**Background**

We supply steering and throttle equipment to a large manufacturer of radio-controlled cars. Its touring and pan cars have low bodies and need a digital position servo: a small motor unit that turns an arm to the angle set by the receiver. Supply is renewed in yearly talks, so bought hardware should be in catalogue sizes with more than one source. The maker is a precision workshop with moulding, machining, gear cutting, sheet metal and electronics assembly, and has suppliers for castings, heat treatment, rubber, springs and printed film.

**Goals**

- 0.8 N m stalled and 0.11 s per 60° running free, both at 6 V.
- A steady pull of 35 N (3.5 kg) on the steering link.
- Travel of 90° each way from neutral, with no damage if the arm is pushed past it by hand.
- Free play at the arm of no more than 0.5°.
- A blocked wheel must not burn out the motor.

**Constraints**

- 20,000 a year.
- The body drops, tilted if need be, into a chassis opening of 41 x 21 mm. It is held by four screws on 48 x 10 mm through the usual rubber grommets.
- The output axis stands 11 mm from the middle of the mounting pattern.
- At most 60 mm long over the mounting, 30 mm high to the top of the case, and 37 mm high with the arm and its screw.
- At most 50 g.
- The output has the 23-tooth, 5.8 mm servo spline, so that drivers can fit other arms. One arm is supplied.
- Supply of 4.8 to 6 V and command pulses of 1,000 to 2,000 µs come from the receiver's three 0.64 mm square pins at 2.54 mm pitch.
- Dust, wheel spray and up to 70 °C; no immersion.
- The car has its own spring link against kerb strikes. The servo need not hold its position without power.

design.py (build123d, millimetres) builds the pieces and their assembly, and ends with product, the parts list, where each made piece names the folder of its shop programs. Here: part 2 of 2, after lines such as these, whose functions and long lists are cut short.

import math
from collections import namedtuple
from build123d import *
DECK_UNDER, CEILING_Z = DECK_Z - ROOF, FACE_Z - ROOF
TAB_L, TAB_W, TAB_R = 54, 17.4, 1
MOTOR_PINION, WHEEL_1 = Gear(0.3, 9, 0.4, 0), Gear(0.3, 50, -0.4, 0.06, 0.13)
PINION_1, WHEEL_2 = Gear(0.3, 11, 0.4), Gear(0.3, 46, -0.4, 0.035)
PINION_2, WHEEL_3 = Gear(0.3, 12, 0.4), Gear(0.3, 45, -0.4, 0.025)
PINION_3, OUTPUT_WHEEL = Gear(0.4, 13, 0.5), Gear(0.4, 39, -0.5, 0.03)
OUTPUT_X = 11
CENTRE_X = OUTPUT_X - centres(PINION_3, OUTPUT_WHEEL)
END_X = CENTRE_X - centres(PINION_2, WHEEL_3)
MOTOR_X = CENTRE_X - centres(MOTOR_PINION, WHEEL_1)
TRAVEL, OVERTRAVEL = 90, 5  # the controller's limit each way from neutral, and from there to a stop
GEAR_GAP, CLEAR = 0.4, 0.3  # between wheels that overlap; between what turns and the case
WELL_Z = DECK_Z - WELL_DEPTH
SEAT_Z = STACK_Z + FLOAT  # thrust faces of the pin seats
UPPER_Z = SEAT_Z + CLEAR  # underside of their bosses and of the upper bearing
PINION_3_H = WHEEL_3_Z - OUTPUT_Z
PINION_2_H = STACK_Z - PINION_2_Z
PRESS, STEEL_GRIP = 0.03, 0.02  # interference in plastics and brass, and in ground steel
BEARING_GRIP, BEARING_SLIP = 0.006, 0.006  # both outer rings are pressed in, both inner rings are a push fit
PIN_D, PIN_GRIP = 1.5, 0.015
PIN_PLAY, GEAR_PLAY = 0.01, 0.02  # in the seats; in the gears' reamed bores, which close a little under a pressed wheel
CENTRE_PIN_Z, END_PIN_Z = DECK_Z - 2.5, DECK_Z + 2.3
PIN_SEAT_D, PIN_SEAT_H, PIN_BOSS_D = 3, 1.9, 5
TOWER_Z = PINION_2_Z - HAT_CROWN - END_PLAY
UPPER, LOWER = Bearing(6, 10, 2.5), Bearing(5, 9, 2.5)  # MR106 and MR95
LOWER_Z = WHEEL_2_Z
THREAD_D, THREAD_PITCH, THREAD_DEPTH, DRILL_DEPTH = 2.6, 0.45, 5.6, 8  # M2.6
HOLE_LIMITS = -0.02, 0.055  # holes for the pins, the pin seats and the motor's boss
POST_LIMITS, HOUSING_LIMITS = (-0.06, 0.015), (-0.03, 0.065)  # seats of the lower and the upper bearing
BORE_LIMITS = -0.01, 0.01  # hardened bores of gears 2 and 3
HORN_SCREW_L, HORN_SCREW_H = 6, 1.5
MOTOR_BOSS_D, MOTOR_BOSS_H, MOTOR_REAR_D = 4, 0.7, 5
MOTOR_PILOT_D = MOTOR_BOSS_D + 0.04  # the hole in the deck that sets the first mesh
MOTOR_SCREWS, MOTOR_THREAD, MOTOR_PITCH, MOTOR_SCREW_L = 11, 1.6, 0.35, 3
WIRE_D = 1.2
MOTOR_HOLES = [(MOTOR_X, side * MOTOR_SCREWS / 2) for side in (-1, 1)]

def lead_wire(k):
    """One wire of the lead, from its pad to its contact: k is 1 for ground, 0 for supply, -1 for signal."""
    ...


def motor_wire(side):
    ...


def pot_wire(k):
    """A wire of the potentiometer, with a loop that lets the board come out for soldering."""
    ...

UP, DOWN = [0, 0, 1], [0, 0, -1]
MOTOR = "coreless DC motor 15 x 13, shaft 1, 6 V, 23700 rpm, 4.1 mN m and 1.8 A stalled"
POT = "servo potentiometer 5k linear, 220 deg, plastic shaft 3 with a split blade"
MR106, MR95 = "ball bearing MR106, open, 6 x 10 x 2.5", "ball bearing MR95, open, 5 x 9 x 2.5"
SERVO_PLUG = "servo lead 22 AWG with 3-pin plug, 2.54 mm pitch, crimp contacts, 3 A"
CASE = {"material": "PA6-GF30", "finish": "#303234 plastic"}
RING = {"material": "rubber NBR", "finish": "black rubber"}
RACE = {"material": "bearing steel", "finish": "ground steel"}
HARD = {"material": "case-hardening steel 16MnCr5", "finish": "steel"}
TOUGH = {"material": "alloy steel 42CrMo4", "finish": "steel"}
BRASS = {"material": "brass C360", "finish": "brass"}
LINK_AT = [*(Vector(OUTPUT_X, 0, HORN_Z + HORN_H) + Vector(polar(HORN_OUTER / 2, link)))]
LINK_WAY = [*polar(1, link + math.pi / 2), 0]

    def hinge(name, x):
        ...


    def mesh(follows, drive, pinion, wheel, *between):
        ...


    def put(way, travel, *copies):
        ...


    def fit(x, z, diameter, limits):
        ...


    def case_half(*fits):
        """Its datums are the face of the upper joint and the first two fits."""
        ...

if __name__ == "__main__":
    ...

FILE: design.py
    product = {
        "name": "Low-profile digital servo",
        "yearly": 20000,
        "part_of": "radio-controlled car",
        "pieces": {
            "Top case": {"folder": "top_case", **CASE},
            "Middle case": {"folder": "middle_case", **CASE},
            "Bottom cover": {"folder": "bottom_cover", **CASE},
            "Horn": {"folder": "horn", "material": "acetal (POM)", "finish": "white plastic"},
            "Label": {"folder": "label", "material": "PET", "finish": "#f078b0 plastic"},
            "Output gear": {"folder": "output_gear", **HARD},
            "Gear 3 pinion": {"folder": "gear_3_pinion", **HARD},
            "Gear 3 wheel": {"folder": "gear_3_wheel", **HARD},
            "Gear 2 pinion": {"folder": "gear_2_pinion", **HARD},
            "Gear 2 wheel": {"folder": "gear_2_wheel", **BRASS},
            "Gear 1 pinion": {"folder": "gear_1_pinion", **TOUGH},
            "Gear 1 wheel": {"folder": "gear_1_wheel", "material": "acetal (POM)", "finish": "white plastic"},
            "Motor pinion": {"folder": "motor_pinion", **BRASS},
            "Pin seat": {"folder": "pin_seat", **BRASS},
            "Grommet": {"folder": "grommet", **RING},
            "Pad": {"folder": "pad", "material": "foam", "finish": "black rubber"},
            "Board": {"folder": "board", "material": "FR4", "finish": "green"},
            "Motor": {"bought": MOTOR, "material": "steel", "finish": "zinc steel", "grams": 12,
                      "threads": [{"male": False, "d": MOTOR_THREAD, "pitch": MOTOR_PITCH, "from": [0, y, 0], "to": [0, y, -2.5]} for _, y in MOTOR_HOLES]},
            "Motor shaft": {"bought": MOTOR, "material": "steel", "finish": "steel", "grams": 0.09},
            "Potentiometer": {"bought": POT, "material": "PBT-GF30", "finish": "black plastic", "grams": 0.9},
            "Potentiometer shaft": {"bought": POT, "material": "acetal (POM)", "finish": "black plastic", "grams": 0.1},
            "Upper bearing outer": {"bought": MR106, **RACE, "grams": 0.3},
            "Upper bearing inner": {"bought": MR106, **RACE, "grams": 0.2},
            "Upper bearing balls": {"bought": MR106, **RACE, "grams": 0.1},
            "Lower bearing outer": {"bought": MR95, **RACE, "grams": 0.26},
            "Lower bearing inner": {"bought": MR95, **RACE, "grams": 0.17},
            "Lower bearing balls": {"bought": MR95, **RACE, "grams": 0.09},
            "Centre pin": {"bought": "hardened ground pin 1.5 x 11.8 (DIN 5402 needle)", **RACE, "grams": 0.16},
            "End pin": {"bought": "hardened ground pin 1.5 x 6.8 (DIN 5402 needle)", **RACE, "grams": 0.09},
            "Horn screw": {"bought": "truss head screw M2.6 x 6 with locking patch, cross recess, JIS B 1111", "material": "steel", "finish": "nickel", "grams": 0.45,
                           "threads": [{"male": True, "d": THREAD_D, "pitch": THREAD_PITCH, "from": [0, 0, 0], "to": [0, 0, -HORN_SCREW_L]}]},
            "Case screw": {"bought": "TAPPING 2x20"},
            "Motor screw": {"bought": "low pan head screw M1.6 x 3 with locking patch, cross recess, JCIS 10-70 type 3", "material": "steel", "finish": "zinc steel", "grams": 0.07,
                            "threads": [{"male": True, "d": MOTOR_THREAD, "pitch": MOTOR_PITCH, "from": [0, 0, 0], "to": [0, 0, -MOTOR_SCREW_L]}]},
            "Potentiometer screw": {"bought": "TAPPING 1.7x4.5"},
            "Upper case ring": {"bought": "O-ring 30 x 0.5, NBR", **RING, "grams": 0.02},
            "Lower case ring": {"bought": "O-ring 30 x 0.5, NBR", **RING, "grams": 0.02},
            "Shaft ring": {"bought": "ORING 6x0.7", **RING},
            "Plug": {"bought": SERVO_PLUG, "material": "PA6", "finish": "#d8dcce plastic", "grams": 0.2},
            "Contact": {"bought": SERVO_PLUG, "material": "phosphor bronze", "finish": "gold", "grams": 0.07},
        },
        "bodies": {
            "case": ["Middle case-1"],
            "output": ["Output gear-1", "Horn-1", "Horn screw-1", "Potentiometer shaft-1", "Upper bearing inner-1", "Lower bearing outer-1"],
            "gear 3": ["Gear 3 pinion-1", "Gear 3 wheel-1"],
            "gear 2": ["Gear 2 pinion-1", "Gear 2 wheel-1"],
            "gear 1": ["Gear 1 pinion-1", "Gear 1 wheel-1"],
            "rotor": ["Motor shaft-1", "Motor pinion-1"],
        },
        "joins": [
            ["Motor pinion-1", "Motor shaft-1", "press"],
            ["Gear 1 wheel-1", "Gear 1 pinion-1", "press"],
            ["Gear 2 wheel-1", "Gear 2 pinion-1", "press"],  # the hardened bore is sized last: gauged with the wheel on, and lapped if it is under 1.51
            ["Gear 3 wheel-1", "Gear 3 pinion-1", "press"],  # likewise
            ["Centre pin-1", "Middle case-1", "press"],  # pushed in by hand and kept between two blind holes
            ["End pin-1", "Middle case-1", "press"],  # likewise
            ["Pin seat-1", "Top case-1", "press"],
            ["Pin seat-2", "Top case-1", "press"],
            ["Lower bearing outer-1", "Output gear-1", "press"],
            ["Upper bearing outer-1", "Top case-1", "press"],
            ["Horn-1", "Output gear-1", "press"],
            ["Label-1", "Top case-1", "glue"],
            ["Pad-1", "Bottom cover-1", "glue"],
            ["Pad-2", "Bottom cover-1", "glue"],
        ],
        "tolerances": {
            "Middle case": case_half(fit(OUTPUT_X, LOWER_Z + LOWER.width / 2, LOWER.bore - BEARING_SLIP, POST_LIMITS),
                                     fit(MOTOR_X, DECK_UNDER + MOTOR_BOSS_H, MOTOR_PILOT_D, HOLE_LIMITS),
                                     fit(END_X, (END_PIN_Z + TOWER_Z) / 2, PIN_D - PIN_GRIP, HOLE_LIMITS),
                                     fit(CENTRE_X, (CENTRE_PIN_Z + WELL_Z) / 2, PIN_D - PIN_GRIP, HOLE_LIMITS)),
            "Top case": case_half(fit(OUTPUT_X, UPPER_Z + UPPER.width / 2, UPPER.outside - PRESS, HOUSING_LIMITS),
                                  *[fit(x, SEAT_Z + PIN_SEAT_H / 2, PIN_SEAT_D - PRESS, HOLE_LIMITS) for x in (END_X, CENTRE_X)]),
            "Gear 2 pinion": {"features": [fit(0, PINION_2_H / 2, PIN_D + GEAR_PLAY, BORE_LIMITS)]},
            "Gear 3 pinion": {"features": [fit(0, PINION_3_H / 2, PIN_D + GEAR_PLAY, BORE_LIMITS)]},
        },
        "joints": [
            {**hinge("output", OUTPUT_X), "range": [-TRAVEL, TRAVEL]},
            hinge("gear 3", CENTRE_X),
            hinge("gear 2", END_X),
            hinge("gear 1", CENTRE_X),
            hinge("rotor", MOTOR_X),
        ],
        "stops": [{"joint": "output", "at": side * (TRAVEL + OVERTRAVEL), "between": ["Output gear-1", "Top case-1"]} for side in (-1, 1)],
        "couples": [
            mesh("gear 3", "output", PINION_3, OUTPUT_WHEEL, "Gear 3 pinion-1", "Output gear-1"),
            mesh("gear 2", "gear 3", PINION_2, WHEEL_3, "Gear 2 pinion-1", "Gear 3 wheel-1"),
            mesh("gear 1", "gear 2", PINION_1, WHEEL_2, "Gear 1 pinion-1", "Gear 2 wheel-1"),
            mesh("rotor", "gear 1", MOTOR_PINION, WHEEL_1, "Motor pinion-1", "Gear 1 wheel-1"),
        ],
        # 4.1 mN m x 261 x 0.75 = 0.8 N m stalled, a third of it in steady work; 23700 rpm / 261 = 545 degrees a second
        "drives": [{"joint": "output", "by": ["Motor-1", "Motor shaft-1"], "rated": 0.27, "peak": 0.8, "speed": 545, "brake": False}],
        "tools": [{"on": "Horn-1", "at": LINK_AT, "payload_kg": 3.5}],  # no weight, but the link's pull of 35 N in steady work
        # Rails: 4.8 to 6 V from the receiver through the red and black wires (22 AWG, plug 3 A), 0.12 A running and 1.8 A stalled;
        #   3.3 V, 10 mA, from the regulator U2 for the controller U1 and the potentiometer.
        # Motor: bridge Q1 to Q4 (5 A), switched by U1 to forward, reverse, brake or coast, and interlocked by Q5 and Q6; two wires from the pads M1.
        #   U1 coasts for 2 us at each change, and brakes before it reverses: those 1.7 A stay in the bridge and don't pass the plug.
        # Potentiometer: 3.3 V, wiper and ground by three wires from the pads RV1; the wiper goes to U1's converter.
        # The motor bears 0.6 A for good, and the stall current for seconds only. U1 reads the current at the shunts R8 and R9, and cuts it back to 0.6 A
        #   after 2 s of stall; its firmware is not part of this design
        # Command pulses and the programming link: the white wire, through R1 to U1. No holding brake and no stop button: without power the motor is free.
        "cables": [
            *[{"d": WIRE_D, "finish": f"{colour} plastic", "through": lead_wire(k)} for k, colour in ((1, "black"), (0, "red"), (-1, "white"))],
            *[{"d": 0.8, "finish": f"{colour} plastic", "through": motor_wire(side)} for side, colour in ((1, "red"), (-1, "black"))],
            *[{"d": 0.6, "finish": f"{colour} plastic", "through": pot_wire(k)} for k, colour in ((1, "green"), (0, "yellow"), (-1, "red"))],
        ],
        "order": [
            {"put": ["Middle case-1"]},
            put(DOWN, 25, "Potentiometer-1", "Potentiometer shaft-1"),
            put(DOWN, 20, "Potentiometer screw-1", "Potentiometer screw-2"),
            {"group": "gear 1", "steps": [{"put": ["Gear 1 pinion-1"]}, put(DOWN, 5, "Gear 1 wheel-1")]},
            {"put": ["@gear 1"], "path": [[0, 0, CLEAR], [0, -25, 0]]},  # in under the tower's roof, and down into its well
            put(UP, 15, "Centre pin-1", "End pin-1"),
            {"group": "motor", "steps": [{"put": ["Motor-1", "Motor shaft-1"]}, put(UP, 5, "Motor pinion-1")]},
            put(DOWN, 20, "@motor"),
            put(UP, 15, "Motor screw-1", "Motor screw-2"),
            {"group": "gear 2", "steps": [{"put": ["Gear 2 wheel-1"]}, put(UP, 5, "Gear 2 pinion-1")]},
            put(UP, 15, "@gear 2"),
            {"group": "output gear", "steps": [{"put": ["Output gear-1"]}, put(DOWN, 5, "Lower bearing inner-1", "Lower bearing balls-1", "Lower bearing outer-1")]},
            put(UP, 15, "@output gear"),
            {"group": "gear 3", "steps": [{"put": ["Gear 3 pinion-1"]}, put(UP, 5, "Gear 3 wheel-1")]},
            put(UP, 15, "@gear 3"),
            put(UP, 20, "Upper case ring-1"),
            {"group": "top case", "steps": [
                {"put": ["Top case-1"]},
                put(DOWN, 15, "Pin seat-1", "Pin seat-2", "Shaft ring-1"),
                put(DOWN, 15, "Upper bearing inner-1", "Upper bearing balls-1", "Upper bearing outer-1"),
            ]},
            put(UP, 20, "@top case"),
            put(DOWN, 10, "Board-1"),
            put(DOWN, 10, "Grommet-1"),  # already on the lead, so it goes in with the board
            {"group": "cover", "steps": [{"put": ["Bottom cover-1"]}, put(UP, 6, "Pad-1", "Pad-2", "Lower case ring-1")]},
            put(DOWN, 10, "@cover"),
            put(DOWN, 25, *[f"Case screw-{n}" for n in range(1, 5)]),
            put(UP, 10, "Label-1", "Horn-1"),
            put(UP, 10, "Horn screw-1"),
            put(UP, 35, "Plug-1", "Contact-1", "Contact-2", "Contact-3"),
        ],
        "show": [
            {"move": {"output": 45}, "seconds": 0.8},
            {"move": {"output": -45}, "seconds": 1.1},
            {"move": {"output": 0}, "seconds": 0.7},
            {"move": {"output": TRAVEL}, "seconds": 1},
            {"move": {"output": -TRAVEL}, "seconds": 1.6},
            {"move": {"output": 0}, "seconds": 1},
        ],
        "spec": {
            "grams": 42,
            "size": [TAB_L, None, None],
            "volts": 6,
            "loads": [{"joint": "output", "newton_metres": 0.8}, {"on": "Horn-1", "newtons": 100, "way": LINK_WAY, "at": LINK_AT}],
        },
    }
